**Kick-off memo: six-axis collaborative robot arm for technical colleges**

The education authority is tendering for training stations at which students program and hand-guide a robot while standing beside it. We will bid with a table-top six-axis arm, delivered with a two-finger gripper and a wrist camera. Plan for 2,000 arms a year.

**Work**
- 5 kg at the tool flange; 950 mm reach, shoulder axis to wrist.
- Axis speeds from base to tool: 125, 125, 140, 200, 200 and 200°/s.
- At least 320° of turn at the base.
- Grips parts 3 to 12 mm thick.

**People**
- It must notice contact with a person on any link.
- When power is cut, it holds its load in any pose.
- Where moving parts pass each other in shared work, a finger needs 25 mm (ISO 13854).
- No cables outside between base and wrist.

**Place and interfaces**
- Workshop air with dust and splashes: IP54.
- Two people lift it on to the table: 32 kg at most, without tools and table fixings.
- Tables have slot nuts for M8 on a 160 x 220 mm rectangle. Table fixings stay within 230 x 300 mm.
- Tool face to ISO 9409-1-50-4-M6.
- The controller cabinet is a separate project. It supplies 48 V DC, 750 W continuous, through a 16-pole M23 plug, and data through a 5-pole M12 plug.

**Service and cost**
- The tender scores repair time. A college sends us the arm, and our depot must exchange a failed drive within half a day.
- Factory cost of the arm, without cabinet, gripper and camera: €7,500 at most. Bids above the authority's ceiling are not read, so this figure is firm.

Processes and suppliers are open. Please come back with a layout, the load on each axis, and a frank list of what falls short.

The designer's answer:

**1. The level arm sets the loads**

The worst static case is the arm stretched level with 5 kg at the flange and the gripper on. With links estimated at 3.5, 5, 3.5 and 3.5 kg from the upper arm outward, J2 needs 9.81 x (3.5 x 0.22 + 5 x 0.47 + 3.5 x 0.75 + 3.5 x 0.95 + 1.3 x 1.1 + 5 x 1.05) ≈ 155 N·m. The same sum about J3 gives about 67 N·m.

Axis distances of 444, 110, 470 and 80 mm give a reach of 444 + √(470² + 190²) = 951 mm.

**2. Links side by side, so that the forearm can pass the upper arm**

With upper arm and forearm in one plane, the folded forearm would lie 110 - 54 - 50 = 6 mm from the upper arm. I put the upper arm on the right of the shoulder and elbow barrels instead. With J4 at zero, its beam is then 106 - 51 = 55 mm from the forearm's tube. The price is a sideways load on the J2 and J3 bearings.

The upper arm houses no drive. J2 sits in the shoulder and J3 in the elbow, so the upper arm stays a light box with a hub at each end.

**3. Each axis is a unit built on the bench**

Building motor and gear straight into the castings would save some flanges, but a fault would then mean rebuilding a link. A unit with motor, gear, brake, encoders and drive board is tested first and exchanged whole.

Strain wave gears suit this: they have little backlash and leave a hole through the middle for cables. Strain gauges in each gear measure the joint's torque, which is how the arm notices contact.

**4. J2 needs a larger gear in the same barrel**

A size 25 gear bears 140 N·m without end, less than 155. A housed size 32 unit is at least 138 mm across, and with 4.5 mm walls it makes a 147 mm barrel. The bare size 32 set is 110 mm across and fits a 125 mm barrel. It needs its own housing, a steel output shaft and a 60 x 90 x 13 crossed roller bearing. J1's brake, which holds 2.5 x 101 = 252 N·m, can load that bearing with 2 x 252 / 0.074 = 6.8 kN, against 24 kN at rest.

| Axis | Needs, N·m | Rated / peak | What gives it |
|---|---|---|---|
| J1 | acceleration only | 140 / 175 | size 25, 2.0 N·m motor |
| J2 | 155 | 175 / 225 | 1.5 x 160 x 0.73 = 175; gear bears 216 |
| J3 | 67 | 90 / 90 | as J1, limited by the controller |
| J4, J5 | about 10 | 19 / 19 and 19 / 21 | size 17, 0.26 x 101 x 0.73 = 19 |
| J6 | load off its axis | 9 / 9 | holds 5 kg 183 mm off axis |

Structure in the load path:
- Sixteen M4 screws hold each size 25 output by friction: 16 x 4.5 kN x 0.15 x 38.5 mm = 416 N·m.
- At J1, J2 and J3, three 5 mm dowels key the link to its hub. If the link's screws slipped at J2's peak, each would take 225 / (3 x 0.049) = 1.5 kN, or 67 MPa on 5 x 4.6 mm if they share evenly. Their 5.1 mm holes may leave one to bear alone, at 200 MPa, about the yield of A356-T6, so the grip of the six M6 screws must be proved before release.
- J2's brake holds 1.6 x 160 = 256 N·m.

**5. Cost decides castings and shared parts**

Milled from solid, the upper arm starts as a 569 x 125 x 78 mm block of 15 kg, for a link of about 3.5 kg with all its fittings. At 2,000 a year a die pays. Pressure die casting would be quicker, but its pressure destroys the sand cores that these hollow, crossing barrels need. So all six links are gravity die cast.

Three kinds of drive serve the six axes. J2 shares the large unit's end plate, encoders, motor bearings and drive board.

**6. Cables run through the joints**

The tubes through the joints have 22 mm bores in J1 to J3 and 14 mm in J4 to J6. Loose fine-stranded wires pass through them and twist. They are tied about 150 mm apart or more with the joint at mid-travel, so half a turn gives about 180 / 0.15 = 1,200°/m at most. A jacketed cable would be tidier but would resist the twist.

**7. A camera that stays with the wrist**

The camera sits on a pad on the J6 barrel and does not turn with the tool, so its lead goes straight into the wrist. It passes the forearm's sloping cover by about 3 mm and the gripper's plug by about 2 mm. Neither gap leaves a finger its 25 mm, so I limit shared work to J5 above -70° and J6 within 40° of zero. This stays open: the authority must be asked whether that leaves students enough room; if not, the camera must move.

**Making**

| Family | Material and process | What it asks of the shape |
|---|---|---|
| Six links | A356, gravity die cast round sand cores, milled, powder coated | 4.5 mm walls, 2 mm stock on machined faces, openings for the cores |
| Casings, end and output plates, hubs, tubes | 6061-T6, turned and drilled | round profiles |
| Rotor shafts, J2 shaft | 42CrMo4, turned, seats ground | hardened seal lands |
| Covers | PC-ABS, injection moulded | 2.5 mm walls, draft, screw pockets open to the outside |
| Light ring, buttons | PC and silicone, moulded | one pull direction |
| Connector and bottom plates, camera bracket | 5052 sheet, laser cut; the bracket bent once | flat blanks |
| Gaskets | foam, die cut | 2 mm, squeezed to 1.2 |
| Table plate | 6061-T6, milled, 200 x 260 x 20 | M10 threads for the foot, holes for the table's M8 |
| Fingers | PA12, laser sintered | no mould, so other workpieces can have other fingers |

Bought: gears, frameless motors, brakes, bearings, encoder rings, seals, sockets, gripper and camera.

**Assembly and service**

1. Build and run in the six units.
2. Fit J1 in the base, J3 in the elbow, J4 in the forearm, and J5 and J6 in the wrist.
3. Bolt the base to the table plate. Slide the shoulder over J1's hub and lock it with six countersunk M6 screws.
4. Fit J2, whose screws are reached from the cap's side. Add the upper arm, elbow, forearm and wrist.
5. Thread, tie and plug in each harness as its joint is closed, at mid-travel.
6. Add the tool flange, covers, camera, light ring, buttons and gripper.

For service, the drive boards lie behind covers; J1's is under the base, so the arm must first come off its table plate. A failed unit comes out whole once its neighbouring link is off.

**Check against the brief**

- Payload 5 kg: met at rest on the estimated masses; J2 is closest, 155 of 175 N·m.
- Reach 950 mm: met, 951 mm.
- Speeds: to be tested. J2's motor must turn at 125 x 160 / 6 = 3,333 rpm, and the wrist motors at 3,367.
- Base turn 320°: met, 360°.
- Parts 3 to 12 mm: met with the present gripper, 2 to 14 mm; to be checked on the one that replaces it.
- Contact detection: to be tested on every link.
- Holding without power: met for the arm on the estimated loads; every axis has a spring-closed brake. J2's holds 256 N·m against 155, J3's 252 against 67, and those of the wrist 0.4 x 101 = 40 against about 10. The gripper has none, and keeps its grip only while the cabinet's battery feeds it, so there the target is missed and a part can fall. Before release it must give way to one that stays shut without current but can be opened by hand to free a finger, with its grip tested and its mass put into J2's sum. The model still shows the present gripper.
- 25 mm for fingers: missed over the full travel, because of the camera, because the gripper can fold against the forearm, and because J4 can turn the forearm's blade toward the upper arm. The J6 barrel, 50 mm in radius, also passes the blade. A blade level with the wrist's seam, 53 mm from the barrel's axis, would leave a finger 3 mm, so the blade stands out on a hollow boss with its inner face at 76 mm, which leaves 26 mm. Casting tolerance and paint may take 1 mm of that at most, which the drawings must secure. Shared work keeps to the limits above, with the blade turned away and the wrist never folded against the shoulder. It also keeps J5 below 170°, for at 180° the gripper lies 80 - 24 - 50 = 6 mm from the forearm's tube. Before release the cabinet must monitor all these limits as a safety function, in hand guiding too, and stop the arm before a gap falls below 25 mm; the angles for blade and shoulder have still to be worked out, and will cost some working room.
- No outside cables from base to wrist: met.
- IP54: to be tested.
- Mass 32 kg: met at an estimated 28 kg, to be weighed.
- Table: met, 200 x 260 mm with M8 on 160 x 220.
- Tool face and cabinet plugs: met, with four M6 on a 50 mm circle, a 16-pole M23 socket and a 5-pole M12.
- 750 W: missed in the hardest lift, otherwise to be tested. J2 and J3 lifting together at full speed take an estimated 16 A, or 768 W, before brakes, electronics and tool, so this lift must stay short. The cabinet's designers must confirm such a peak, or the controller must slow the lift.
- Half-day exchange: to be tested.
- €7,500: not costed. Cast links, shared drive parts and turned parts serve it. Quotes for all parts and assembly must be added up before we bid; if the sum is too high, the gears and their torque sensors are the first to reconsider.

Other weak spots: there are no hard stops, so the controller alone limits travel. On a table, J2 meets the plate 150° from upright. The gripper meets the forearm at about J5 = -135°. With J4 half a turn round, the blade's cover reaches 113 + 15 = 128 mm from the tube's axis and would strike the upper arm, 106 mm away, as J3 folds the forearm past it. The controller must be made to bar these collisions, and each axis needs either a stop or safety-rated monitoring of its end of travel. Gear and bearing ratings need checking against data sheets before ordering.

design.py (build123d, millimetres) builds the pieces and their assembly, and ends with product, the parts list, where each made piece names the folder of its shop programs. Its other words: bodies: what moves as one, the first standing still; joins: how the copies of a body hold; joints: a tree, each at 0 in the pose drawn; couples: gears, screws, belts and cables; order: each copy with the way it comes from, and how far; show: about six seconds of the product at work; stands: false if it is held, hung or bolted down; mounted: what a wall, door or bench holds; yearly: how many are made in a year; spec: the ratings, loads, sizes and flows of such a product; drives: what moves each axis; tools: tool points with their payload; unit: two parts of one bought reducer or screw; harnesses: wires and cables with their ends, holds and runs, cut to length; tolerances: datums, sizes and fits that matter, by piece. Part 1 of 4:

FILE: design.py
"""Six-axis collaborative arm, 5 kg, 950 mm reach, with a wrist camera and a two-finger gripper.

Each link is drawn in its own frame: x forward, y to the robot's left, z up, with all axes at zero.
Each joint unit is drawn along z: z = 0 is the seam of the link that houses it, the output points to -z.
"""
import math
from collections import defaultdict, namedtuple
from functools import cache, partial
from types import SimpleNamespace

from build123d import *


# ---------------------------------------------------------------- axes
SHOULDER_HEIGHT, UPPER_ARM, ELBOW_OFFSET, FOREARM, WRIST_OFFSET, FLANGE_REACH = 265, 444, 110, 470, 80, 101
POSE = {1: 9.5, 2: -35.5, 3: 61.5, 4: 0, 5: 63, 6: 0}
RANGE = {1: (-180, 180), 2: (-180, 180), 3: (-225, 85), 4: (-180, 180), 5: (-180, 180), 6: (-180, 180)}
# With the camera on, a finger has 25 mm beside it only while J5 is above -70 and J6 within 40 of zero: hand guiding and shared work are set to these and to J5 below 170, the rest needs a guarded cell.
SPEED = {1: 125, 2: 125, 3: 140, 4: 200, 5: 200, 6: 200}
# Rated and peak, N m. J2: 1.5 and 2.0 at the motor x 160 x 0.73, on a gear set that bears 216 and 372; the level arm with 5 kg asks 155.
# A size 25 gear bears 140 without end, and the small motor gives 19; the rest are the controller's limits.
TORQUE = {1: (140, 175), 2: (175, 225), 3: (90, 90), 4: (19, 19), 5: (19, 21), 6: (9, 9)}

# ---------------------------------------------------------------- links
WALL, STOCK, PRINT = 4.5, 2, 24  # cast wall, machining stock and core print
SEAM = 1  # gap between two links
TABLE = (200, 260, 20)
TABLE_BOLTS = (160, 220)  # M8 into the table's slot nuts
FOOT, FOOT_HEIGHT, FOOT_SEAT, FOOT_BOLTS = 165, 16, 15, 134
BASE_TOP = 172.5
PANEL_X, PANEL_Z, PANEL_D, PANEL_WINDOW, PLATE_T = -76, 88, 86, 66, 2  # connector plate at the rear of the base
HATCH_D, HATCH_DEPTH = 140, 5  # service plate under the base
BARREL_SEAM, BARREL_RIM = -71, 80  # shoulder and elbow barrels, along y
SEAM_R, CROWN = 61, 400
SHOULDER_R, SHOULDER_CAP_R, ELBOW_R, ELBOW_CAP_R = 62.5, 59.5, 64, 62.5
ARM_RIM, ARM_FACE, ARM_END_R = -150, -106, 62.5
ARM_HALF = (58, 54)  # half width at the ends and at the waist
NECK_ROWS = [  # the elbow's neck: outer and inner point (x, z) of each section, and its half width
    ((108, 161), (108, 59), 51), ((70, 154), (93, 54), 51), ((36, 138), (81, 45), 51),
    ((7, 112), (71, 33), 51), ((-16, 77), (60, 17), 51), ((-37, 25), (42, -14), 51)]
NECK_CHEEK = [(45, 50), (100, 38), (150, 38), (150, 50)]  # in the plane of the cover's seat: each side wall thickens inward round the seat's step
TUBE_SEAM = 105
TUBE_ROWS = [  # the forearm's tube: x, radius, reach toward the blade, fullness on that side
    (101, 51, 51, 2), (130, 51, 51, 2), (159, 50.5, 53, 2), (186, 50, 64, 2.2), (211, 50, 81, 2.7),
    (236, 49.5, 98, 3.3), (263, 49.5, 107, 3.7), (295, 49.5, 108, 3.8), (328, 49.5, 108, 3.8), (360, 49.5, 108, 3.8)]
BLADE_START, BLADE_R, BLADE_FACE, BLADE_RIM = 260, 51, 76, 113  # the J6 barrel passes the blade's face by 26, room for a finger
SLOPE_X, SLOPE = 262, 25  # the sloping end of the tube; the camera passes its cover by 3 as J5 turns
WRIST_SEAM, WRIST_RIM, WRIST_R, WRIST_CAP_R = 52, -62, 50, 48.5
HEAD_SEAM, HEAD_RIM = 68, -84  # the J6 barrel, along x
GASKET, GASKET_GAP, COVER_WALL, COVER_FLOOR, STOP_D = 2, 1.2, 2.5, 2.5, 6.2  # the foam presses a rim with 0.23 N a mm
LONG_COVER_HOLE = 3.6  # ISO 273 coarse for M3: the long covers need room for their shrinkage
FOAM, FOAM_GAP = 3, 2  # at the end of the neck cover
LIGHT_RING, BOARD_T = 10, 1.6
BUTTONS = [(0, -17), (0, 17)]
DIMPLE_D, DIMPLE_DEPTH = 14, 0.7  # in the crowns of the shoulder and elbow caps
CAMERA_PAD, CAMERA_PAD_X, CAMERA_PAD_R = (66, 20), 29, 51.5  # on the J6 barrel, behind the camera

# ---------------------------------------------------------------- joint units
PLATE_FACE, PLATE_BACK, PILOT = -SEAM, 4, 3  # output plate
CAM_FRONT, CLIP_GROOVE, BEARING_W, LINK_FLANGE, SEAL_LAND = 9.5, 1.3, 7, 6, (2.5, 6.1)
HUB_D, HUB_BORE, HUB_LENGTH, HUB_SCREWS_Z = 106, 90, 20, -11
O_RING, O_RING_GROOVE = (102, 2), (102.9, -3.2, 2.7)  # bore and cord; floor, first flank and width
SPACER, BRIDGE_T, BRIDGE_TAB, END_RIM, POST_STUD = 6, 2, 10, 3, 8
CLIP_T, CLIP_DEPTH, CLIP_WIDTH, TUBE_BEARING_W = 1.2, 0.6, 2.3, 4
RING_T, MOTOR_RING_WIDTH, SET_SCREW, SET_SCREW_ANGLE = 1, 3, (2.5, 4), 180  # encoder rings and their hubs
ENCODER_GAP, MOTOR_HUB_SLIDE, OUTPUT_HUB_SLIDE = 0.4, 0.6, 1  # each hub slides so far both ways, to set its ring's gap on a feeler gauge
LONG_TAB = 30  # of the tie bridges that lengthen the twist in J4 to J6
LARGE = SimpleNamespace(  # J1 and J3: size 25 hat gear of 100:1, flexspline held and circular spline driven; 76 mm motor
    name="Large", gear="Large", large=True, size=25, ratio=101, gear_d=110, mount_pcd=102, out_d=85, out_pcd=77, screw=4, mount_d=4, mount_screw=40, spline_d=64, pilot_d=50,
    bore=29, journal=35, bearing="6807", bearing_d=47, tube_d=26, tube_bearing="F6705", tube_flange=(34, 1), tail_d=32, output_ring=(29, 45), motor_track=26,
    stator_d=76, magnet_d=46, stack=28, winding=4, casing_d=88, throat_d=94,
    post_pcd=82, post=3, post_length=40, lead_d=6.5, brake_d=72, brake_pcd=64, brake_length=19, brake_screw=20, board_d=90, plug_r=35, tab_y=3.2,
    spline_back=18, ring_front=19, ring_back=38, flex_back=41, sensor_back=45, seat=50, ledge=16, casing_end=92,
    motor="2.0 Nm at 12 A, 2.7 Nm peak", brake="2.5 Nm, 8 W",
    grams=dict(outer=520, inner=330, spline=250, flex=150, cam=190, sensor=130, stator=730, magnet=140, brake=400, disc=60))
SMALL = SimpleNamespace(  # J4 to J6: size 17 hat gear, likewise; 50 mm motor
    name="Small", gear="Small", large=False, size=17, ratio=101, gear_d=80, mount_pcd=74, out_d=60, out_pcd=54, screw=3, mount_d=3, mount_screw=30, spline_d=44, pilot_d=36,
    bore=19, journal=25, bearing="6805", bearing_d=37, tube_d=18, tube_bearing="F6703", tube_flange=(24.5, 0.8), tail_d=23, output_ring=(15, 30), motor_track=18.5,
    stator_d=50, magnet_d=33, stack=13, winding=4, casing_d=61, throat_d=68,
    post_pcd=55.5, post=2.5, post_length=35, lead_d=4.5, brake_d=49, brake_pcd=42, brake_length=14, brake_screw=16, board_d=66, plug_r=26.5, tab_y=2.6,
    spline_back=15, ring_front=16.5, ring_back=29, flex_back=31.5, sensor_back=35, seat=39, ledge=13, casing_end=67,
    motor="0.26 Nm at 2.3 A, 0.35 Nm peak", brake="0.4 Nm, 5 W",
    grams=dict(outer=220, inner=130, spline=100, flex=70, cam=70, sensor=60, stator=150, magnet=35, brake=130, disc=20))
# J2. A housed size 32 unit is 138 across or more, so the joint is built from a bare gear set (110 across, twelve holes of 5.5 on 100)
# and a stock crossed roller bearing, which lies ahead of the cup. Its output reaches into the hub.
HEAVY = SimpleNamespace(**vars(LARGE) | dict(  # size 32 cup gear of 160:1, circular spline held; a shorter 76 mm motor
    gear="Heavy", size=32, ratio=-160, mount_pcd=100, mount_d=5, mount_screw=45, out_d=87, spline_d=82, pilot_d=68, stack=21, throat_d=91,
    post_length=35, brake_length=14, brake_screw=16, ring_front=4, ring_back=17, spline_front=48, spline_back=62, sensor_back=62, seat=67, ledge=15, casing_end=102,
    motor="1.5 Nm at 12 A, 2.0 Nm peak", brake="1.6 Nm, 8 W",  # the brake holds 1.65 times J2's greatest load
    grams=dict(outer=180, inner=150, spline=440, flex=75, cam=300, sensor=15, stator=570, magnet=105, brake=300, disc=60)))
HEAVY.face, HEAVY.nose, HEAVY.cam_back, HEAVY.tube_front = -15, 29, 50, -2  # nose: how far the rotor shaft's front end is set back
for _u in (LARGE, SMALL):
    _u.face, _u.nose, _u.cam_back, _u.tube_front, _u.roller = PLATE_FACE, 0, _u.spline_back + 3, PLATE_FACE - PILOT, _u.screw
for _u in (LARGE, SMALL, HEAVY):
    _u.front_bearing = _u.seat - 2 - BEARING_W
    _u.stack_front = _u.seat + 0.5 + _u.winding
    _u.rear_bearing = _u.casing_end - 4
    _u.end_back = _u.casing_end + 6
    _u.brake_back = _u.end_back + _u.brake_length
    _u.tail, _u.shaft_end = _u.brake_back - 4, _u.brake_back + 4.5
    _u.tube_seat = _u.shaft_end + MOTOR_HUB_SLIDE
    _u.board = _u.casing_end + END_RIM + _u.post_length
    _u.output_ring_z, _u.motor_ring_z = (_u.board - chip - ENCODER_GAP - RING_T for chip in (0.9, 1.1))
    _u.bridge = _u.board + BOARD_T + SPACER
    _u.drive_d, _u.nose_d, _u.spigot_d = _u.journal - 1, _u.journal - 3, _u.bearing_d + 4.5
UNIT = {1: LARGE, 2: HEAVY, 3: LARGE, 4: SMALL, 5: SMALL, 6: SMALL}
FLAT, CAM_PRESS = 0.8, 0.03  # depth of the flats on a rotor shaft, and its oversize in the wave generator, which then slips at 15 times the motor's peak
DOWEL_ANGLE, MOTOR_LEADS, SIGNAL_LEADS, SENSOR_LEAD_D = 101.25, 112, 292, 3
SLOT_PLAY = 0.5  # where a spigot or another pin centres a piece, its dowel lies in a slot that is so much longer than wide
GEAR_DOWEL_PLAY = 0.1  # a hat gear is ordered with its pin hole so much over the dowel, which slips in and puts no force on its bearing
SIGNAL_SOCKETS = {"J4": (11.5, 7.5), "J5": (2.5, 0)}  # brake and torque sensor: x, and y inward from the plug circle
CLEARANCE = {2: 2.4, 2.5: 2.9, 3: 3.4, 4: 4.5, 5: 5.5, 6: 6.6, 8: 9, 10: 11}
PITCH = {2: 0.4, 2.5: 0.45, 3: 0.5, 4: 0.7, 5: 0.8, 6: 1, 8: 1.25, 10: 1.5}
CAP_HEAD = {2: (3.8, 1.5), 2.5: (4.5, 2), 3: (5.5, 2.5), 4: (7, 3), 5: (8.5, 4), 6: (10, 5), 10: (16, 8)}  # head and key
FLAT_HEAD, COUNTERSINK = {4: 8.96, 6: 13.44}, {4.5: 9.2, 6.6: 14.8}  # ISO 10642 heads by thread, and their countersinks by hole

# ---------------------------------------------------------------- tool
TOOL_FACE = HEAD_SEAM - FLANGE_REACH  # in the frame of the J6 unit
TOOL_D, TOOL_HUB_T, TOOL_SHOULDER, SOCKET_Z = 92, 4, -18, -11.5
ISO_PCD, ISO_RECESS, ISO_DEPTH, ISO_RIM = 50, 31.5, 6, 63  # ISO 9409-1-50-4-M6
ADAPTER, ADAPTER_SPIGOT = 9, 10
GRIPPER_D, GRIPPER_LENGTH, JAW_GAP, JAW_STROKE, PINION_R = 86, 108.1, 28, 6, 3
FINGER_LENGTH, FINGER_WIDTH = 60.7, 29.4
BRACKET_T, CAMERA_W = 4, 42


# ================================================================ helpers
def polar(r, angle):
    return r * math.cos(math.radians(angle)), r * math.sin(math.radians(angle))


def circle_of(count, pcd, start=0.0):
    return [polar(pcd / 2, start + 360 * k / count) for k in range(count)]


def corners_of(a, b):
    return [(-a / 2, -b / 2), (a / 2, -b / 2), (a / 2, b / 2), (-a / 2, b / 2)]


def frame(origin, z_dir, x_dir):
    return Plane(origin, x_dir=x_dir, z_dir=z_dir).location


def radial(r, angle, z):
    """A frame on a round face, with z pointing outward."""
    return frame((*polar(r, angle), z), (*polar(1, angle), 0), (0, 0, 1))


def outline(corners):
    """A sketch through corners (x, y), or (x, y, radius) where they are rounded."""
    with BuildSketch() as sketch:
        Polygon(*[c[:2] for c in corners], align=None)
        for x, y, *radius in corners:
            if radius:
                fillet(sketch.vertices().sort_by_distance((x, y, 0))[0], radius[0])
    return sketch.sketch.face()


def turned(corners, at=Location()):
    """A half section (r, z) revolved about the z axis of at."""
    return at * Solid.revolve(Plane.XZ * outline(corners), 360, Axis.Z)


def crowned(start, middle, end, at):
    """A barrel through three points (r, z): an arc over the middle runs out into a drafted cone at each end."""
    def tangent(r, z):
        across, along = r - middle[0] + CROWN, z - middle[1]
        slope = math.atan2(along, across) - math.copysign(math.acos(CROWN / math.hypot(across, along)), along)
        return middle[0] - CROWN * (1 - math.cos(slope)), middle[1] + CROWN * math.sin(slope)

    ends = Wire.make_polygon([tangent(*end), end, (0, end[1]), (0, start[1]), start, tangent(*start)], close=False)
    return at * Solid.revolve(Plane.XZ * Face(Wire([Edge.make_three_point_arc(tangent(*start), middle, tangent(*end)), *ends.edges()])), 360, Axis.Z)


def ring(inner_d, outer_d, z0, z1, at=Location()):
    return turned([(inner_d / 2, z0), (outer_d / 2, z0), (outer_d / 2, z1), (inner_d / 2, z1)], at)


def prism(face, z0, z1, at=Location()):
    return at * Solid.extrude(Pos(0, 0, z0) * face, (0, 0, z1 - z0))


def pad(rows, at=Location()):
    """A ruled body through rounded rectangles (z, length, width, radius)."""
    return at * Solid.make_loft([Pos(0, 0, z) * outline([(*c, r) for c in corners_of(a, b)]).outer_wire() for z, a, b, r in rows], True)


def beyond(at, size=600):
    """All that lies on the +z side of a frame."""
    return at * Solid.make_box(2 * size, 2 * size, size, Plane((-size, -size, 0)))


def chamfered(corners):
    """A lathe profile: corners (r, z), or (r, z, size) where they are chamfered."""
    points = []
    for k, (r, z, *size) in enumerate(corners):
        for other in (corners[k - 1], corners[(k + 1) % len(corners)]) if size else ():
            share = size[0] / math.dist((r, z), other[:2])
            points.append((r + (other[0] - r) * share, z + (other[1] - z) * share))
        points += [] if size else [(r, z)]
    return points


def oval(at, left, right, half, fullness=2.0):
    """A closed section from -left to right along x; the right side is an ellipse at fullness 2 and squarer above."""
    points = []
    for k in range(32):
        c, s = polar(1, 180 + 360 * k / 32)
        swell = (abs(c) ** fullness + abs(s) ** fullness) ** (-1 / fullness) if c > 0 else 1
        points.append(Vector((right if c > 0 else left) * c * swell, half * s * swell))
    return at * Wire([Edge.make_spline(points, periodic=True, parameters=list(range(33)))])


def stadium(profile, length, at=Location()):
    """A half section (r, z) carried round two centres, length apart along x."""
    half = Plane.YZ * outline(profile)
    side = Solid.extrude(half, (length, 0, 0))
    end = Solid.revolve(half, 180, Axis.Z)
    far = Pos(length, 0, 0) * Rot(0, 0, 180)
    return at * side.fuse(end, far * side, far * end).clean().solid()


def blended(first, second, radius):
    """Two bodies joined, with a fillet where their skins cross."""
    whole = first.fuse(second).clean().solid()
    on = lambda body, edge: all(min(shell.distance_to(edge @ t) for shell in body.shells()) < 1e-3 for t in (0.3, 0.7))
    return whole.fillet(radius, [e for e in whole.edges() if on(first, e) and on(second, e)])


# A set of like holes from z0 to z1 in a frame. kind: drill (through), tap (blind), tap through, ream (blind), ream through, sink (flat floor), countersink (through),
# slot (blind; it points at the frame's axis), slot through.
Holes = namedtuple("Holes", "name kind d points z0 z1 at", defaults=[Location()])


def drilled_size(holes):
    """Diameter and full-diameter depth of the drill that goes first."""
    depth = abs(holes.z1 - holes.z0)
    if holes.kind.startswith("tap"):
        return round(holes.d - PITCH[holes.d], 2), depth + (3 * PITCH[holes.d] if holes.kind == "tap" else 0)
    if holes.kind.startswith("ream"):
        return holes.d - 0.2, depth + (1 if holes.kind == "ream" else 0)
    return holes.d, depth


def slot_sketch(width, x, y):
    with BuildSketch() as slot, Locations((x, y)):
        SlotCenterToCenter(SLOT_PLAY, width, math.degrees(math.atan2(y, x)))
    return slot.sketch.face()


def drill(*sets):
    """Cuts sets of holes into the part that is being built."""
    tools = []
    for holes in sets:
        way, r = math.copysign(1, holes.z1 - holes.z0), holes.d / 2
        if holes.kind.startswith("slot"):
            tools += [prism(slot_sketch(holes.d, *p), holes.z0 - way, holes.z1, holes.at) for p in holes.points]
            continue
        profile = [(0, holes.z0 - way), (r, holes.z0 - way), (r, holes.z1), (0, holes.z1)]
        if holes.kind in ("tap", "ream"):
            d, depth = drilled_size(holes)
            floor = holes.z0 + way * depth
            profile[3:] = [(d / 2, holes.z1), (d / 2, floor), (0, floor + way * d / 2 * math.tan(math.radians(20)))]
        if holes.kind == "countersink":
            profile[1:2] = [(COUNTERSINK[holes.d] / 2 + 1, holes.z0 - way), (r, holes.z0 + way * (COUNTERSINK[holes.d] / 2 - r))]
        tool = turned(profile)
        tools += [holes.at * Pos(x, y) * tool for x, y in holes.points]
    if tools:
        add(tools, mode=Mode.SUBTRACT)


def cut(*tools):
    for tool in tools:
        add(tool, mode=Mode.SUBTRACT)


def lathe_piece(profile, holes=(), cuts=()):
    with BuildPart() as piece:
        revolve(Plane.XZ * outline(profile), Axis.Z)
        cut(*cuts)
        drill(*holes)
    return piece.part


# ================================================================ frames
LINK = [Pos(0, 0, TABLE[2]) * Rot(0, 0, 180)]
for _step in (Rot(0, 0, POSE[1]), Pos(0, 0, SHOULDER_HEIGHT) * Rot(0, POSE[2], 0), Pos(0, 0, UPPER_ARM) * Rot(0, POSE[3], 0),
              Pos(0, 0, ELBOW_OFFSET) * Rot(POSE[4], 0, 0), Pos(FOREARM, 0, 0) * Rot(0, POSE[5], 0),
              Pos(FLANGE_REACH, 0, WRIST_OFFSET) * Rot(POSE[6], 0, 0)):
    LINK.append(LINK[-1] * _step)
BODY = ["base", "shoulder", "upper arm", "elbow", "forearm", "wrist", "tool"]
HOUSED_IN = {1: 0, 2: 1, 3: 3, 4: 4, 5: 5, 6: 5}
OUTPUT_ON = {1: 1, 2: 2, 3: 2, 4: 3, 5: 4, 6: 6}
SEAT = {  # each unit in the link that houses it
    1: frame((0, 0, BASE_TOP), (0, 0, -1), (1, 0, 0)), 2: frame((0, BARREL_SEAM, SHOULDER_HEIGHT), (0, 1, 0), (0, 0, 1)) * Rot(0, 0, 30),
    3: frame((0, BARREL_SEAM, 0), (0, 1, 0), (0, 0, -1)) * Rot(0, 0, 30), 4: frame((TUBE_SEAM, 0, 0), (1, 0, 0), (0, -1, 0)),
    5: frame((0, WRIST_SEAM, 0), (0, -1, 0), (0, 0, -1)), 6: frame((HEAD_SEAM, 0, WRIST_OFFSET), (-1, 0, 0), (0, 0, 1))}
OUTPUT = {  # and in the link that its output is screwed to
    1: SEAT[1], 2: frame((0, BARREL_SEAM, 0), (0, 1, 0), (0, 0, 1)), 3: frame((0, BARREL_SEAM, UPPER_ARM), (0, 1, 0), (0, 0, -1)),
    4: frame((TUBE_SEAM, 0, ELBOW_OFFSET), (1, 0, 0), (0, 1, 0)), 5: frame((FOREARM, WRIST_SEAM, 0), (0, -1, 0), (0, 0, -1)),
    6: frame((TOOL_FACE, 0, 0), (-1, 0, 0), (0, -1, 0))}
FLIP = Rot(180, 0, 0)
# Faces that carry covers, z outward.
HATCH = frame((0, 0, HATCH_DEPTH), (0, 0, -1), (1, 0, 0))
PANEL_FACE = frame((PANEL_X, 0, PANEL_Z), (-1, 0, 0), (0, -1, 0))
ALONG_Y = frame((0, 0, 0), (0, 1, 0), (1, 0, 0))
ELBOW_RIM = ALONG_Y * Pos(0, 0, BARREL_RIM)
SHOULDER_RIM = Pos(0, 0, SHOULDER_HEIGHT) * ELBOW_RIM
ARM_RIMS = [frame((0, ARM_RIM, 0), (0, -1, 0), (0, 0, 1)), frame((0, ARM_RIM, UPPER_ARM), (0, -1, 0), (0, 0, -1))]
NECK_RIM, NECK_STEP = Pos(-15, 0, 74) * Rot(0, -22, 0), 117
BLADE_FRAME = Pos(BLADE_START, BLADE_RIM, 0) * ALONG_Y
SLOPE_RIM = Pos(SLOPE_X, 0, 0) * Rot(0, 0, -SLOPE) * frame((0, 0, 0), (1, 0, 0), (0, 1, 0))
WRIST_CAP_RIM = frame((0, WRIST_RIM, 0), (0, -1, 0), (1, 0, 0))
HEAD_AXIS = frame((0, 0, WRIST_OFFSET), (1, 0, 0), (0, 0, 1))
BUTTON_RIM = frame((HEAD_RIM, 0, WRIST_OFFSET), (-1, 0, 0), (0, 0, 1))
PAD_FACE = Pos(CAMERA_PAD_X, 0, WRIST_OFFSET + CAMERA_PAD_R)
PAD_SCREWS, GLAND = [(10, 0), (26, 0)], (-24, 0)
# Cover screws: x, y and the way the pocket opens.
SHOULDER_SCREWS, ELBOW_SCREWS = ([(*polar(r - 6, a), a) for a in (0, 90, 180, 270)] for r in (SHOULDER_CAP_R, ELBOW_CAP_R))
WRIST_SCREWS = [(*polar(41, a), a) for a in (45, 135, 225, 315)]
ARM_SCREWS = [(*polar(56, a), a) for a in (135, 225)] + [(x, s * y, s * 90) for x, y in ((85, 49), (205, 47.5)) for s in (1, -1)]
NECK_SCREWS = [(x, s * y, s * 90) for x, y in ((34, 35), (108, 41.5)) for s in (1, -1)]
BLADE_SCREWS = [(-44.5, 0, 180), (FOREARM - BLADE_START + 44.5, 0, 0)] + [(x, s * 44.5, s * 90) for x in (48, 162) for s in (1, -1)]
SLOPE_SCREWS = [(x, s * y, s * a) for x, y, a in ((-33.5, 29.5, 135), (36, 40, 90)) for s in (1, -1)]
PANEL_SCREWS = circle_of(4, (PANEL_D + PANEL_WINDOW) / 2, 45)
HATCH_SCREWS = circle_of(4, HATCH_D - 10, 45)
POWER_SOCKET, DATA_SOCKET, EARTH_STUD = (0, -17), (13, 11), (-16, 14)
FOOT_PINS, FOOT_PIN_DEPTH = [(0, -76), (0, 76)], 8.5


def cover_threads(screws, at):
    return Holes("cover screws", "tap", 3, [s[:2] for s in screws], 0, -8, at)


# ================================================================ joint unit: made pieces
def mount_points(u):
    return circle_of(12, u.mount_pcd, 15)


def output_points(u):
    return circle_of(16, u.out_pcd)


def post_points(u):
    return circle_of(4, u.post_pcd, 45)


def brake_points(u):
    return circle_of(3, u.brake_pcd, MOTOR_LEADS + 90)


def keeper_points(u):
    """Two screws hold gear and motor together on the bench."""
    return circle_of(2, u.mount_pcd)


def dowel_point(u):
    return polar(u.out_pcd / 2, DOWEL_ANGLE)


def sensor_lead(u):
    return polar(u.casing_d / 2 + 1.7, SIGNAL_LEADS + 8)


def output_holes(u, z0, z1, at=Location(), dowel="slot through"):
    return [Holes("output screws", "drill", CLEARANCE[u.screw], output_points(u), z0, z1, at),
            Holes("dowel", dowel, u.screw, [dowel_point(u)], z0, z1, at)]


def casing_profile(u):
    """The nose is a hat gear's pilot, and a ring round it the cup gear's, with 0.01 of play; inside it the front bearing is held between a shoulder and a snap ring."""
    nose, seat_r, spigot, back = u.front_bearing - 3, u.bearing_d / 2, u.spigot_d / 2 - 0.005, u.front_bearing + BEARING_W
    pilot, step = GEAR_RECESS_D / 2 - 0.005, u.sensor_back - GEAR_RECESS
    face = [(spigot, step), (pilot, step, 0.3), (pilot, u.sensor_back)] if u is HEAVY else [(spigot, u.sensor_back)]
    return chamfered([
        (seat_r, nose, 0.4), (spigot, nose, 0.5), *face, (u.gear_d / 2 - 0.08, u.sensor_back, 0.3),
        (u.gear_d / 2 - 0.08, u.seat, 0.5), (u.casing_d / 2, u.seat), (u.casing_d / 2, u.casing_end, 0.3),
        (u.stator_d / 2, u.casing_end, 0.4), (u.stator_d / 2, u.stack_front), (u.stator_d / 2 - 1, u.stack_front),
        (u.stator_d / 2 - 1, u.seat - 0.5), (seat_r - 1.7, u.seat - 0.5), (seat_r - 1.7, back), (seat_r, back)])


def casing_holes(u):
    """Those drilled from the flange, and those from the open end."""
    back = [Holes("board posts", "tap", u.post, post_points(u), u.casing_end, u.casing_end - 7)]
    if u is HEAVY:
        return flange_holes(u, u.sensor_back, u.seat), back + [Holes("keepers' heads", "sink", 6, keeper_points(u), u.seat, KEEPER_SEAT)]
    return [flange_holes(u, u.sensor_back, u.seat)[0], Holes("keeper screws", "tap through", 3, keeper_points(u), u.sensor_back, u.seat),
            Holes("torque sensor lead", "drill", SENSOR_LEAD_D, [sensor_lead(u)], u.sensor_back, u.seat)], back


def make_motor_casing(u):
    with BuildPart() as casing:
        revolve(Plane.XZ * outline(casing_profile(u)), Axis.Z)
        cut(ring(0, u.bearing_d + 2 * CLIP_DEPTH, u.front_bearing - CLIP_GROOVE, u.front_bearing))
        if u is HEAVY:  # room for the wave generator's ball cage
            cut(ring(u.spigot_d + 0.4, GEAR_RECESS_D - 4, u.sensor_back - GEAR_RECESS, u.sensor_back))
        drill(*sum(casing_holes(u), []))
    return casing.part


def end_plate_profile(u):
    seat_r, floor = u.bearing_d / 2, u.rear_bearing + BEARING_W + 1
    return chamfered([
        (seat_r, u.rear_bearing, 0.5), (u.stator_d / 2 - 0.02, u.rear_bearing, 0.4), (u.stator_d / 2 - 0.02, u.casing_end),
        (u.casing_d / 2, u.casing_end), (u.casing_d / 2, u.casing_end + END_RIM, 0.3), (u.stator_d / 2 - 0.02, u.casing_end + END_RIM),
        (u.stator_d / 2 - 0.02, u.end_back, 0.3), (seat_r - 2.5, u.end_back), (seat_r - 2.5, floor), (seat_r, floor)])


def motor_lead(u):
    return polar(u.stator_d / 2 - (5 if u.large else 3.2), MOTOR_LEADS)


def end_plate_holes(u):
    return [Holes("board posts", "drill", CLEARANCE[u.post], post_points(u), u.casing_end + END_RIM, u.casing_end),
            Holes("brake screws", "tap", u.post, brake_points(u), u.end_back, u.end_back - 6),
            Holes("motor leads", "drill", u.lead_d, [motor_lead(u)], u.end_back, u.rear_bearing)]


def make_end_plate(u):
    return lathe_piece(end_plate_profile(u), end_plate_holes(u))


def shaft_seats(u):
    """The ground rounds (d, from, to): seal land, wave generator, the two k5 journals, brake disc and encoder hub."""
    tip, land = (u.nose + z for z in SEAL_LAND)
    return [(u.nose_d, tip, land), (u.drive_d + CAM_PRESS, land, u.cam_back), (u.journal + 0.01, u.cam_back, u.front_bearing + BEARING_W),
            (u.journal + 0.01, u.rear_bearing, u.end_back - 1), (u.drive_d - 0.03, u.end_back - 1, u.tail), (u.tail_d - 0.02, u.tail, u.shaft_end)]


def shaft_profile(u, stock=0.0):
    land, cam, journal, _, disc, tail = (d / 2 + stock for d, *_ in shaft_seats(u))
    magnet, shoulder = u.journal / 2 + 1.48, u.front_bearing + BEARING_W
    tip, step = (u.nose + z for z in SEAL_LAND)
    return chamfered([
        (u.bore / 2, tip), (land, tip, 0.5), (land, step + stock), (cam, u.nose + 7), (cam, u.cam_back), (journal, u.cam_back, 0.2),
        (journal, shoulder), (magnet, shoulder), (magnet, u.rear_bearing, 0.3), (journal, u.rear_bearing), (journal, u.end_back - 1, 0.2),
        (disc, u.end_back - 1), (disc, u.tail), (tail, u.tail), (tail, u.shaft_end, 0.4), (u.bore / 2, u.shaft_end)])


def shaft_grooves(u):
    """For the rings before the wave generator and the front bearing: the shaft's diameter, and the rear flank."""
    return [(u.drive_d, u.nose + CAM_FRONT), (u.journal, u.front_bearing)]


def shaft_flats(u):
    return [(u.nose + 5.5, u.cam_back), (u.end_back - 1, u.shaft_end + 1)]


def flat_tool(u, z0, z1, play=0.0):
    return Solid.make_box(5, 30, z1 - z0, Plane((u.drive_d / 2 - FLAT + play, -15, z0)))


def make_rotor_shaft(u):
    with BuildPart() as shaft:
        revolve(Plane.XZ * outline(shaft_profile(u)), Axis.Z)
        cut(*[ring(d - 2 * CLIP_DEPTH, d + 1, z - CLIP_GROOVE, z) for d, z in shaft_grooves(u)])
        cut(*[flat_tool(u, *span) for span in shaft_flats(u)])
    return shaft.part


def output_plate_profile(u):
    bore, seal, spigot = u.tube_d / 2 - 0.5, u.nose_d / 2 + 5, u.spline_d / 2 + 1.98
    return chamfered([
        (bore, PLATE_FACE - PILOT, 0.3), (u.pilot_d / 2 - 0.02, PLATE_FACE - PILOT, 0.5), (u.pilot_d / 2 - 0.02, PLATE_FACE),
        (u.out_d / 2, PLATE_FACE, 0.5), (u.out_d / 2, PLATE_BACK), (spigot, PLATE_BACK), (spigot, PLATE_BACK + 2, 0.4),
        (seal, PLATE_BACK + 2, 0.4), (seal, PLATE_BACK - 2), (bore, PLATE_BACK - 2)])


def output_plate_holes(u):
    return output_holes(u, PLATE_FACE, PLATE_BACK, dowel="ream through")


def make_output_plate(u):
    return lathe_piece(output_plate_profile(u), output_plate_holes(u))


def cable_tube_profile(u):
    """Bonded into the output, and cured with its rear end in the bearing, in which it is free to slide; that end turns the output encoder's ring."""
    r, front, shoulder = u.tube_d / 2, u.tube_front, SPIGOT_END if u is HEAVY else PLATE_BACK - 2
    neck, end = u.tube_seat - OUTPUT_HUB_SLIDE - 0.5, u.output_ring_z - 0.8 - OUTPUT_HUB_SLIDE
    return chamfered([(r - 2, front, 0.7), (r - 0.52, front, 0.3), (r - 0.52, shoulder), (r, shoulder), (r, neck),
                      (r - 0.51, neck), (r - 0.51, end, 0.3), (r - 2, end, 0.3)])


def make_cable_tube(u):
    return lathe_piece(cable_tube_profile(u))


def motor_hub_profile(u):
    """One bore slides on the shaft's tail and takes the cable tube's bearing, whose flange stops on the floor; the rim carries the motor's ring."""
    bore, pilot, rim = u.tail_d / 2, u.motor_track - MOTOR_RING_WIDTH / 2 - 0.02, u.motor_track + MOTOR_RING_WIDTH / 2
    foot, neck = u.tail + MOTOR_HUB_SLIDE, u.brake_back + MOTOR_HUB_SLIDE + 0.3
    floor, top = u.tube_seat + TUBE_BEARING_W - u.tube_flange[1], u.motor_ring_z + 0.7
    return chamfered([(bore, foot, 0.2), (bore + 2, foot, 0.3), (bore + 2, neck), (bore + 4.5, neck), (bore + 4.5, neck + 4), (rim, floor - 0.5),
                      (rim, u.motor_ring_z), (pilot, u.motor_ring_z), (pilot, top, 0.2), (pilot - 1, top), (pilot - 1, floor), (bore, floor, 0.2)])


def motor_hub_screw(u):
    """The face of a set screw whose tip is on the shaft."""
    return radial(u.tail_d / 2 - 0.01 + SET_SCREW[1], SET_SCREW_ANGLE, u.brake_back + 2.9)


def output_hub_screw(u):
    return radial(u.tube_d / 2 - 0.51 + SET_SCREW[1], SET_SCREW_ANGLE, u.output_ring_z - 3.8)


def set_screw_thread(at):
    return Holes("set screw", "tap through", SET_SCREW[0], [(0, 0)], 0.5, -SET_SCREW[1] - 0.3, at)


def motor_hub_holes(u):
    rim = radial(u.motor_track + MOTOR_RING_WIDTH / 2, SET_SCREW_ANGLE, output_hub_screw(u).position.Z)
    return [set_screw_thread(motor_hub_screw(u)), Holes("way for the key to the output hub", "drill", 2.8, [(0, 0)], 0, -5, rim)]


def make_motor_encoder_hub(u):
    return lathe_piece(motor_hub_profile(u), motor_hub_holes(u))


def output_hub_profile(u):
    """It slides on the tube's end, clear of the bearing, and carries the output's ring."""
    bore, way, pilot, z = u.tube_d / 2 - 0.5, u.tube_d / 2 - 2, u.output_ring[0] / 2 - 0.01, u.output_ring_z
    foot = u.tube_seat + TUBE_BEARING_W + 0.8
    return chamfered([(bore, foot, 0.2), (bore + 4.5, foot, 0.2), (bore + 4.5, z), (pilot, z), (pilot, z + 0.7), (way, z + 0.7), (way, z - 0.8), (bore, z - 0.8)])


def make_output_encoder_hub(u):
    return lathe_piece(output_hub_profile(u), [set_screw_thread(output_hub_screw(u))])


def flange_holes(u, z0, z1):
    return [Holes("mounting screws", "drill", CLEARANCE[u.mount_d], mount_points(u), z0, z1), Holes("keepers", "drill", CLEARANCE[3], keeper_points(u), z0, z1)]


# J2's output. The bearing bears 24 kN at rest on its 74 circle; J1's peak of 175 N m tilts it with 4.7 kN, and J1's brake with 6.8 kN.
ROLLER_BORE, ROLLER_D, ROLLER_CIRCLE, ROLLER_SHOULDERS = 60, 90, 74, (68, 81)  # its maker's shoulders on shaft and housing
GEAR_RECESS_D, GEAR_RECESS, GEAR_STEP_D, GEAR_STEP = 87, 1.5, 90, 3  # the pilots on the back and front of the circular spline
CUP_FACE, CUP_BOSS, CUP_BOSS_T, CUP_PILOT, CUP_ROOM, DIAPHRAGM = 20, 52, 3.2, 36, 86, 22
CUP_SCREWS, CLAMP_SCREWS = circle_of(12, 44, 15), circle_of(12, 99, 15)  # twelve M5 of class 12.9 hold the cup to 430 N m
SPIGOT_END, KEEPER_SEAT, MOUNT_SEAT = CUP_FACE + 3, HEAVY.seat - 3.3, HEAVY.seat + 14
OUTPUT_SEAL, COLLAR_FRONT, FLANGE_BACK, POCKET_D = (70, 80, 5), -4, -5, 54
SEAT_O_RING, SEAT_GROOVE = (106, 2), (106.9, 22, 2.7)
GAUGE_TAIL, GAUGE_WAY, SENSOR_LEAD, SENSOR_T = 28, 24.5, (0, -19), 4
HOUSING_FACE = HEAVY.ring_front + 0.1  # the outer ring stands proud, so the clamp ring bears on it first; its rim then lands on the housing, which limits its twist
BEARING_HOUSING_PROFILE = chamfered([
    (ROLLER_D / 2, HOUSING_FACE, 0.5), (HEAVY.gear_d / 2 - 0.08, HOUSING_FACE, 0.3), (HEAVY.gear_d / 2 - 0.08, HEAVY.spline_front, 0.5),
    (GEAR_STEP_D / 2, HEAVY.spline_front, 0.4), (GEAR_STEP_D / 2, HEAVY.spline_front - GEAR_STEP - 0.3), (CUP_ROOM / 2, HEAVY.spline_front - GEAR_STEP - 0.3),
    (CUP_ROOM / 2, CUP_FACE + 0.5), (ROLLER_SHOULDERS[1] / 2, CUP_FACE + 0.5), (ROLLER_SHOULDERS[1] / 2, HEAVY.ring_back), (ROLLER_D / 2, HEAVY.ring_back)])
BEARING_HOUSING_HOLES = [Holes("clamp ring screws", "tap", 4, CLAMP_SCREWS, HOUSING_FACE, HOUSING_FACE + 9.5),
                         Holes("mounting screws", "tap", HEAVY.mount_d, mount_points(HEAVY), HEAVY.spline_front, MOUNT_SEAT - HEAVY.mount_screw - 1.5),
                         Holes("keeper screws", "tap", 3, keeper_points(HEAVY), HEAVY.spline_front, HEAVY.spline_front - 10.5)]
CLAMP_RING_PROFILE = chamfered([
    (OUTPUT_SEAL[1] / 2, COLLAR_FRONT, 0.5), (HUB_BORE / 2 - 2, COLLAR_FRONT, 0.5), (HUB_BORE / 2 - 2, 0), (HEAVY.gear_d / 2 - 0.1, 0),
    (HEAVY.gear_d / 2 - 0.1, HEAVY.ring_front, 0.3), (ROLLER_SHOULDERS[1] / 2, HEAVY.ring_front), (ROLLER_SHOULDERS[1] / 2, HEAVY.ring_front - 1),
    (OUTPUT_SEAL[1] / 2 - 1.5, HEAVY.ring_front - 1), (OUTPUT_SEAL[1] / 2 - 1.5, COLLAR_FRONT + OUTPUT_SEAL[2]), (OUTPUT_SEAL[1] / 2, COLLAR_FRONT + OUTPUT_SEAL[2])])
CLAMP_RING_HOLES = [Holes("screws", "countersink", CLEARANCE[4], CLAMP_SCREWS, 0, HEAVY.ring_front)]
CLAMP_PLATE_PROFILE = chamfered([(CUP_PILOT / 2 + 0.05, HEAVY.ring_back, 0.4), (ROLLER_SHOULDERS[0] / 2, HEAVY.ring_back, 0.3),
                                 (ROLLER_SHOULDERS[0] / 2, CUP_FACE, 0.3), (CUP_PILOT / 2 + 0.05, CUP_FACE, 0.3)])
CLAMP_PLATE_HOLES = [Holes("cup screws", "drill", CLEARANCE[5], CUP_SCREWS, CUP_FACE, HEAVY.ring_back),
                     Holes("gauges' tail", "drill", 6, [((GAUGE_TAIL + GAUGE_WAY) / 2, 0)], CUP_FACE, HEAVY.ring_back)]
OUTPUT_SHAFT_SEATS = [(OUTPUT_SEAL[0], FLANGE_BACK + 0.7, HEAVY.ring_front - 1.5), (ROLLER_BORE + 0.01, HEAVY.ring_front, HEAVY.ring_back),
                      (CUP_PILOT - 0.01, HEAVY.ring_back, SPIGOT_END), (HEAVY.pilot_d - 0.06, HEAVY.face - PILOT, HEAVY.face)]  # ground: seal land, k5 journal, and the pilots of cup and hub
OUTPUT_SHAFT_HOLES = [Holes("output screws", "tap through", HEAVY.screw, output_points(HEAVY), HEAVY.face, FLANGE_BACK),
                      Holes("dowel", "ream", HEAVY.screw, [dowel_point(HEAVY)], HEAVY.face, HEAVY.face + 7),
                      Holes("cup screws", "tap", 5, CUP_SCREWS, HEAVY.ring_back, HEAVY.ring_back - 11.2),
                      Holes("gauges' tail", "drill", 2.5, [(GAUGE_WAY, 0)], HEAVY.ring_back, HEAVY.tube_front)]


def output_shaft_profile(stock=0.0):
    u, shoulder, step = HEAVY, ROLLER_SHOULDERS[0] / 2, OUTPUT_SHAFT_SEATS[0][2]
    land, journal, spigot, pilot = (d / 2 + stock for d, *_ in OUTPUT_SHAFT_SEATS)
    bore, front = u.tube_d / 2 - 0.5, u.face - PILOT
    return chamfered([
        (POCKET_D / 2, front, 0.5), (pilot, front, 0.5), (pilot, u.face), (u.out_d / 2, u.face, 0.5), (u.out_d / 2, FLANGE_BACK, 0.5), (land, FLANGE_BACK, 0.7 - stock), (land, step, 0.7),
        (shoulder, step), (shoulder, u.ring_front), (journal, u.ring_front), (journal, u.ring_back, 0.6), (spigot, u.ring_back), (spigot, SPIGOT_END, 0.5),
        (bore, SPIGOT_END, 0.25), (bore, u.tube_front), (POCKET_D / 2, u.tube_front)])


def seal_holder_profile():
    u = HEAVY
    bore, seal, floor = u.tube_d / 2 + 0.02, u.nose_d / 2 + 5, u.nose + PLATE_BACK - 2
    return chamfered([(bore, SPIGOT_END, 0.3), (bore + 3.5, SPIGOT_END, 0.3), (bore + 3.5, floor - 2), (seal + 2.5, floor - 2, 0.3), (seal + 2.5, floor + 4, 0.3),
                      (seal, floor + 4, 0.4), (seal, floor), (bore, floor)])


def make_bearing_housing():
    return lathe_piece(BEARING_HOUSING_PROFILE, BEARING_HOUSING_HOLES, [ring(SEAT_GROOVE[0], HEAVY.gear_d + 1, SEAT_GROOVE[1] - SEAT_GROOVE[2], SEAT_GROOVE[1])])


def make_clamp_ring():
    """Clamps the bearing's outer ring, and holds the seam's seal."""
    return lathe_piece(CLAMP_RING_PROFILE, CLAMP_RING_HOLES)


def make_clamp_plate():
    """Lies under the cup's boss, whose screws draw it on to the shaft's end and the bearing's inner ring. The journal is turned 0.03 shorter than its ring; it is drawn flush"""
    return lathe_piece(CLAMP_PLATE_PROFILE, CLAMP_PLATE_HOLES)


def make_output_shaft():
    return lathe_piece(output_shaft_profile(), OUTPUT_SHAFT_HOLES)


def make_seal_holder():
    """On the cable tube, inside the cup; its seal runs on the rotor shaft."""
    return lathe_piece(seal_holder_profile())


HUB_END, HUB_FLOOR = PLATE_FACE - HUB_LENGTH, PLATE_FACE - LINK_FLANGE
HUB_ANGLES, HUB_DOWELS = range(30, 360, 60), [polar((HUB_D + HUB_BORE) / 4, a) for a in (60, 185, 300)]
HUB_THREADS = [Holes("link screws", "tap through", 6, [(0, 0)], 0, -8.5, radial(HUB_D / 2, a, HUB_SCREWS_Z)) for a in HUB_ANGLES]


def hub_profile(u):
    """A skirt, with its flange at the seam for a hat gear and at the far end for the cup gear."""
    r, bore, pilot = HUB_D / 2 - 0.03, HUB_BORE / 2, u.pilot_d / 2
    if u is HEAVY:
        return chamfered([(pilot, HUB_END, 0.3), (r, HUB_END, 0.6), (r, PLATE_FACE, 0.5), (bore, PLATE_FACE, 0.5), (bore, u.face), (pilot, u.face, 0.6)])
    return chamfered([(bore, HUB_END, 0.5), (r, HUB_END, 0.6), (r, PLATE_FACE, 0.5), (pilot, PLATE_FACE, 0.6), (pilot, HUB_FLOOR), (bore, HUB_FLOOR)])


def hub_holes(u):
    return [*output_holes(u, u.face - LINK_FLANGE, u.face, dowel="ream through" if u is HEAVY else "slot through"),
            Holes("link dowels", "ream", 5, HUB_DOWELS, HUB_END, HUB_END + 7)]


def make_link_hub(u):
    """The next link slides over it and its O-ring, with 0.06 of play; that alone centres it. Three dowels, unevenly spaced, key it, and would bear the peak torque at 67 MPa.
    Six countersunk screws of 9 kN draw the link's wall on to the hub, which takes 3 kN: they grip to 380 N m, and their cones leave no play."""
    floor, flank, width = O_RING_GROOVE
    with BuildPart() as hub:
        revolve(Plane.XZ * outline(hub_profile(u)), Axis.Z)
        cut(ring(floor, HUB_D + 1, flank - width, flank))
        drill(*hub_holes(u), *HUB_THREADS)
    return hub.part


def bridge_sketch(u, tongue):
    """A bar that bows round the cable tube, with a tongue that ends at y = tongue. Its slots suit both the output's screws and the board's posts."""
    x, y, side = u.post_pcd / 2 + 3.6, u.tube_d / 2, u.screw / 2 + 2.3
    half = [(2.5, tongue), (2.5, y, 1), (y - 2, y, 2), (u.out_pcd / 2 - 8, -side, 2), (x, -side, 3), (x, side, 3), (u.out_pcd / 2 - 6, side, 2), (y + 1, y + 6, 2)]
    with BuildSketch() as bar:
        add(outline(half + [(-c[0], *c[1:]) for c in reversed(half)]))
        with Locations(*circle_of(2, (u.out_pcd + u.post_pcd) / 2)):
            SlotCenterToCenter((u.post_pcd - u.out_pcd) / 2, u.screw + 0.2, mode=Mode.SUBTRACT)
    return bar.sketch.face()


def make_tie_bridge(u, height=BRIDGE_TAB):
    """The harness is tied to its tab on each side of a joint."""
    with BuildPart() as bridge:
        y, t = u.tab_y, BRIDGE_T
        extrude(bridge_sketch(u, y + 2 * t), t, dir=(0, 0, 1))
        tab = outline([(y + 3 * t, 0), (y + 3 * t, t), (y + t, t, t), (y + t, height), (y, height), (y, 0, 2 * t)])
        extrude(Plane.YZ * tab, 2.5, both=True)
    return bridge.part


def board_notches(u):
    """Edge notches for the motor's leads and for those of brake and torque sensor: angle, width, depth."""
    return [(MOTOR_LEADS, 7, 7.5), (SIGNAL_LEADS + 4, 8, 6)]


def board_sketch(u):
    with BuildSketch() as sketch:
        Circle(u.board_d / 2)
        Circle(u.tube_d / 2 - 1.5, mode=Mode.SUBTRACT)
        for angle, width, depth in board_notches(u):
            with Locations(polar(u.board_d / 2, angle)):
                SlotOverall(2 * depth, width, rotation=angle, mode=Mode.SUBTRACT)
    return sketch.sketch.face()


def make_drive_board(u):
    with BuildPart() as board:
        extrude(board_sketch(u), BOARD_T)
        drill(Holes("posts", "drill", u.post + 0.2, post_points(u), BOARD_T, 0))
    return board.part


# ================================================================ joint unit: bought pieces
def raceway(u, play):
    """The crossed rollers, drawn as a V between the rings"""
    r, z, v = u.out_d / 2 + play, (u.ring_front + u.ring_back) / 2, u.roller
    return [(r, z - v), (r + v, z), (r, z + v)]


def make_roller_outer_ring(u):
    r, bore = u.gear_d / 2 - 0.02, u.out_d / 2 + 0.04
    profile = chamfered([(bore, u.ring_front), (r, u.ring_front, 0.3), (r, u.ring_back), (bore, u.ring_back), *raceway(u, 0.04)[::-1]])
    return lathe_piece(profile, flange_holes(u, u.ring_front, u.ring_back))


def make_roller_inner_ring(u):
    r, bore = u.out_d / 2, u.spline_d / 2 + 1
    return lathe_piece([(bore, u.spline_back), (r, u.spline_back), *raceway(u, 0), (r, u.ring_back - 1), (bore, u.ring_back - 1)])


OUTPUT_THREAD = 10.5


def output_threads(u, z):
    return [Holes("threads", "drill", u.screw, output_points(u), z, z + OUTPUT_THREAD), Holes("dowel", "drill", u.screw + GEAR_DOWEL_PLAY, [dowel_point(u)], z, z + 7)]

def make_circular_spline(u):
    r, bore = u.out_d / 2, u.spline_d / 2
    return lathe_piece([(bore + 2, PLATE_BACK), (r, PLATE_BACK), (r, u.spline_back), (bore, u.spline_back), (bore, PLATE_BACK + 2.5), (bore + 2, PLATE_BACK + 2.5)],
                       output_threads(u, PLATE_BACK))


def make_flexspline(u):
    r, sleeve, rim = u.gear_d / 2 - 0.02, u.spline_d / 2 - 0.1, u.out_d / 2 + 1
    return lathe_piece([(sleeve - 0.5, CAM_FRONT - 1), (sleeve, CAM_FRONT - 1), (sleeve, u.flex_back - 1.2), (rim, u.flex_back - 1.2), (rim, u.ring_back),
                        (r, u.ring_back), (r, u.flex_back), (rim, u.flex_back), (rim, u.flex_back - 0.7), (sleeve - 0.5, u.flex_back - 0.7)],
                       flange_holes(u, u.ring_back, u.flex_back))


def on_flat(u, profile):
    """A disc whose bore has the flat of the rotor shaft."""
    with BuildPart() as disc:
        revolve(Plane.XZ * outline(profile), Axis.Z)
        cut(ring(0, u.drive_d, 0, u.board) - flat_tool(u, 0, u.board, 0.03))
    return disc.part


def make_wave_generator(u):
    r, hub = u.spline_d / 2 - 0.65, u.drive_d / 2 + 4
    return on_flat(u, [(0, CAM_FRONT), (r, CAM_FRONT), (r, u.spline_back + 1), (hub, u.spline_back + 1), (hub, u.cam_back), (0, u.cam_back)])


def make_strain_gauges(u):
    """Two bridges of film gauges all round the flexspline's diaphragm, through which the whole torque passes from the teeth to the clamped rim.

    Bolt load and tilting moment stay in the rim. Size 25: 175 N m shear its 0.5 mm at r 38 by 39 MPa, or 240 microstrain. A tail leads to the converter.
    """
    z, outer = u.flex_back - 0.7, u.out_d / 2 - 0.5
    with BuildPart() as gauges:
        add(ring(u.spline_d + 2, 2 * outer, z, z + 0.2))
        with BuildSketch(Plane.XY.offset(z)):
            with PolarLocations(outer - 1.5, 1, SIGNAL_LEADS + 8):
                Rectangle(1, 6)
        extrude(amount=1.7)
    return gauges.part


def make_torque_sensor(u):
    """The gauges' converter board in the gear's rear cover, whose bore is ground true to the crossed rollers."""
    r, bore, rim = u.gear_d / 2 - 0.02, u.spigot_d / 2, u.out_d / 2 + 1
    return lathe_piece([(bore, u.flex_back + 1), (rim, u.flex_back + 1), (rim, u.flex_back), (r, u.flex_back), (r, u.sensor_back), (bore, u.sensor_back)],
                       flange_holes(u, u.flex_back, u.sensor_back))


def make_cup_circular_spline(u):
    r, bore, floor, step, front = u.gear_d / 2 - 0.02, u.spline_d / 2, u.spline_back - GEAR_RECESS - 0.3, GEAR_STEP_D / 2 - 0.005, u.spline_front - GEAR_STEP
    return lathe_piece(chamfered([(bore, front), (step, front, 0.4), (step, u.spline_front), (r, u.spline_front, 0.4), (r, u.spline_back, 0.4),
                                  (GEAR_RECESS_D / 2, u.spline_back), (GEAR_RECESS_D / 2, floor), (bore, floor)]), flange_holes(u, u.spline_front, u.spline_back))


def make_cup_flexspline(u):
    sleeve, boss, z, back, end = u.spline_d / 2 - 0.1, CUP_BOSS / 2, DIAPHRAGM, CUP_FACE + CUP_BOSS_T, u.spline_back - 1
    return lathe_piece([(CUP_PILOT / 2, CUP_FACE), (boss, CUP_FACE), (boss, z), (sleeve, z), (sleeve, end), (sleeve - 0.5, end), (sleeve - 0.5, z + 0.5),
                        (boss, z + 0.5), (boss, back), (CUP_PILOT / 2, back)], [Holes("screws", "drill", CLEARANCE[5], CUP_SCREWS, back, CUP_FACE)])


def make_cup_wave_generator(u):
    """Dished round the motor's nose."""
    r, hub, front, back, floor = u.spline_d / 2 - 0.65, u.drive_d / 2 + 4, u.spline_front - 2, u.spline_back - 1.5, u.front_bearing - 7
    return on_flat(u, [(0, u.nose + CAM_FRONT), (hub, u.nose + CAM_FRONT), (hub, front), (r, front), (r, back), (r - 11, back), (r - 11, floor),
                       (hub - 3, floor), (hub - 3, u.cam_back), (0, u.cam_back)])


def make_output_bearing_ring(seat_d, play):
    """One ring of J2's crossed roller bearing; the rollers are drawn as a V"""
    return bearing_ring(seat_d / 2, ROLLER_CIRCLE / 2 + play, HEAVY.ring_back - HEAVY.ring_front, 4)


def make_cup_strain_gauges(u):
    """Two bridges of film gauges on the cup's diaphragm, which carries the torque and no tilting moment: 175 N m give 330 microstrain at r 33.
    Their tail passes the output shaft and plugs into the converter."""
    z = DIAPHRAGM - 0.2
    with BuildPart() as gauges:
        add(ring(CUP_BOSS + 2, u.spline_d - 6, z, DIAPHRAGM))
        tail = [(GAUGE_TAIL, z), (GAUGE_TAIL, CUP_FACE - 1), (GAUGE_WAY, CUP_FACE - 2.5), (GAUGE_WAY, u.tube_front)]
        extrude(Plane.XZ * outline([(x - 0.5, h) for x, h in tail] + [(x + 0.5, h) for x, h in reversed(tail)]), 0.8, both=True)
    return gauges.part


def make_cup_torque_sensor(u):
    """The gauges' converter, potted, in the output shaft's pocket."""
    return make_ring(u.tube_d + 2, POCKET_D - 0.2, u.tube_front - SENSOR_T, u.tube_front)


def make_stator(u):
    r, bore, z0, z1 = u.stator_d / 2 - 0.025, u.magnet_d / 2 + 0.5, u.stack_front, u.stack_front + u.stack
    return lathe_piece([(bore, z0), (bore + 1, z0), (bore + 1, z0 - u.winding, 1.5), (r - 1.5, z0 - u.winding, 1.5), (r - 1.5, z0), (r, z0),
                        (r, z1), (r - 1.5, z1), (r - 1.5, z1 + u.winding, 0.5), (bore + 1, z1 + u.winding, 1.5), (bore + 1, z1), (bore, z1)])


def make_ring(inner_d, outer_d, z0, z1):
    with BuildPart() as piece:
        with BuildSketch(Plane.XY.offset(z0)):
            Circle(outer_d / 2)
            Circle(inner_d / 2, mode=Mode.SUBTRACT)
        extrude(amount=z1 - z0)
    return piece.part


def make_rotor(u):
    return make_ring(u.journal + 3, u.magnet_d, u.stack_front - 1, u.stack_front + u.stack + 1)


def bearing_ring(seat, track, width, ridge, flange=None):
    """One ring of a ball bearing, between its seat's radius and its track's; the balls are a ridge on the inner one"""
    middle, edge = width / 2, 0.3 if width > 5 else 0.2
    back = [(flange[0] / 2, width), (flange[0] / 2, width - flange[1]), (seat, width - flange[1])] if flange else [(seat, width, edge)]
    return lathe_piece(chamfered([(seat, 0, edge), (track, 0), (track, middle - ridge), (track + ridge, middle), (track, middle + ridge), (track, width), *back]))


def make_bearing_inner(u):
    return bearing_ring(u.journal / 2, u.journal / 2 + 1.9, BEARING_W, 1.7)


def make_bearing_outer(u):
    return bearing_ring(u.bearing_d / 2, u.journal / 2 + 1.94, BEARING_W, 1.7)


def make_tube_bearing_inner(u):
    return bearing_ring(u.tube_d / 2 - 0.5, u.tube_d / 2 + 0.7, TUBE_BEARING_W, 0.8)


def make_tube_bearing_outer(u):
    return bearing_ring(u.tail_d / 2, u.tube_d / 2 + 0.74, TUBE_BEARING_W, 0.8, u.tube_flange)


def make_wave_spring(u):
    return make_ring(u.bearing_d - 4.5, u.bearing_d - 1, 0, 1)


def snap_ring(inner_d, width, gap=3):
    with BuildPart() as clip:
        with BuildSketch():
            Circle(inner_d / 2 + width)
            Circle(inner_d / 2, mode=Mode.SUBTRACT)
            with Locations((-inner_d / 2, 0)):
                Rectangle(8, gap, mode=Mode.SUBTRACT)
        extrude(amount=CLIP_T)
    return clip.part


def make_circlip(u):
    return snap_ring(u.drive_d - 2 * CLIP_DEPTH, 3.1)


def make_shaft_snap_ring(u):
    return snap_ring(u.journal - 2 * CLIP_DEPTH, CLIP_WIDTH)


def make_bore_snap_ring(u):
    return snap_ring(u.bearing_d + 2 * (CLIP_DEPTH - CLIP_WIDTH), CLIP_WIDTH, gap=7)


def make_lip_seal(shaft_d, bore_d, width):
    r, lip = bore_d / 2, shaft_d / 2
    return lathe_piece([(lip + 1, 0), (r, 0), (r, width), (r - 1.5, width), (r - 1.5, 1.2), (lip + 2.2, 1.2), (lip + 2.2, 3), (lip + 0.6, 3), (lip, 2.4), (lip, 1.8)])


def make_brake(u):
    """Pressure plate, sprung armature and coil; a notch in the rim passes the motor's leads."""
    r, bore, room, z = u.brake_d / 2, u.drive_d / 2 + 2.6, u.brake_pcd / 2 - 2.5, u.end_back
    return lathe_piece([(bore, z), (r, z), (r, u.brake_back), (bore, u.brake_back), (bore, z + 5.1), (room, z + 5.1), (room, z + 1.9), (bore, z + 1.9)],
                       [Holes("screws", "drill", CLEARANCE[u.post], brake_points(u), u.brake_back, z),
                        Holes("heads", "sink", CAP_HEAD[u.post][0] + 0.6, brake_points(u), u.brake_back, brake_screw_z(u)),
                        Holes("notch", "drill", 8.5 if u.large else 7, [motor_lead(u)], u.brake_back, z)])


def brake_screw_z(u):
    return u.end_back - 5 + u.brake_screw


def make_brake_disc(u):
    """It floats along the shaft's flat, to lie free between the plates, and carries torque only while the brake is shut."""
    r, hub, z = u.brake_pcd / 2 - 3.2, u.drive_d / 2 + 2, u.end_back
    return on_flat(u, [(0, z + 0.5), (hub, z + 0.5), (hub, z + 2), (r, z + 2), (r, z + 5), (hub, z + 5), (hub, z + 9), (0, z + 9)])


def make_motor_encoder_ring(u):
    """Poles 1.2 long: their field dies away within 2 mm, and the output's nearest track is over 5 mm off."""
    return make_ring(2 * u.motor_track - MOTOR_RING_WIDTH, 2 * u.motor_track + MOTOR_RING_WIDTH, u.motor_ring_z, u.motor_ring_z + RING_T)


def make_output_encoder_ring(u):
    """Tracks of 32 and 31 pole pairs, read differentially as a nonius: absolute to 19 bits, 0.011 mm at full reach."""
    return make_ring(*u.output_ring, u.output_ring_z, u.output_ring_z + RING_T)


def make_post(d, length, stud):
    """Hexagon spacer with a stud below and a thread above."""
    with BuildPart() as post:
        with BuildSketch():
            RegularPolygon((d + 2) / 2, 6, major_radius=False, rotation=30)
        extrude(amount=length)
        Cylinder(d / 2, stud, align=(Align.CENTER, Align.CENTER, Align.MAX))
        drill(Holes("thread", "drill", d, [(0, 0)], length, max(length - 9, 1.5)))
    return post.part
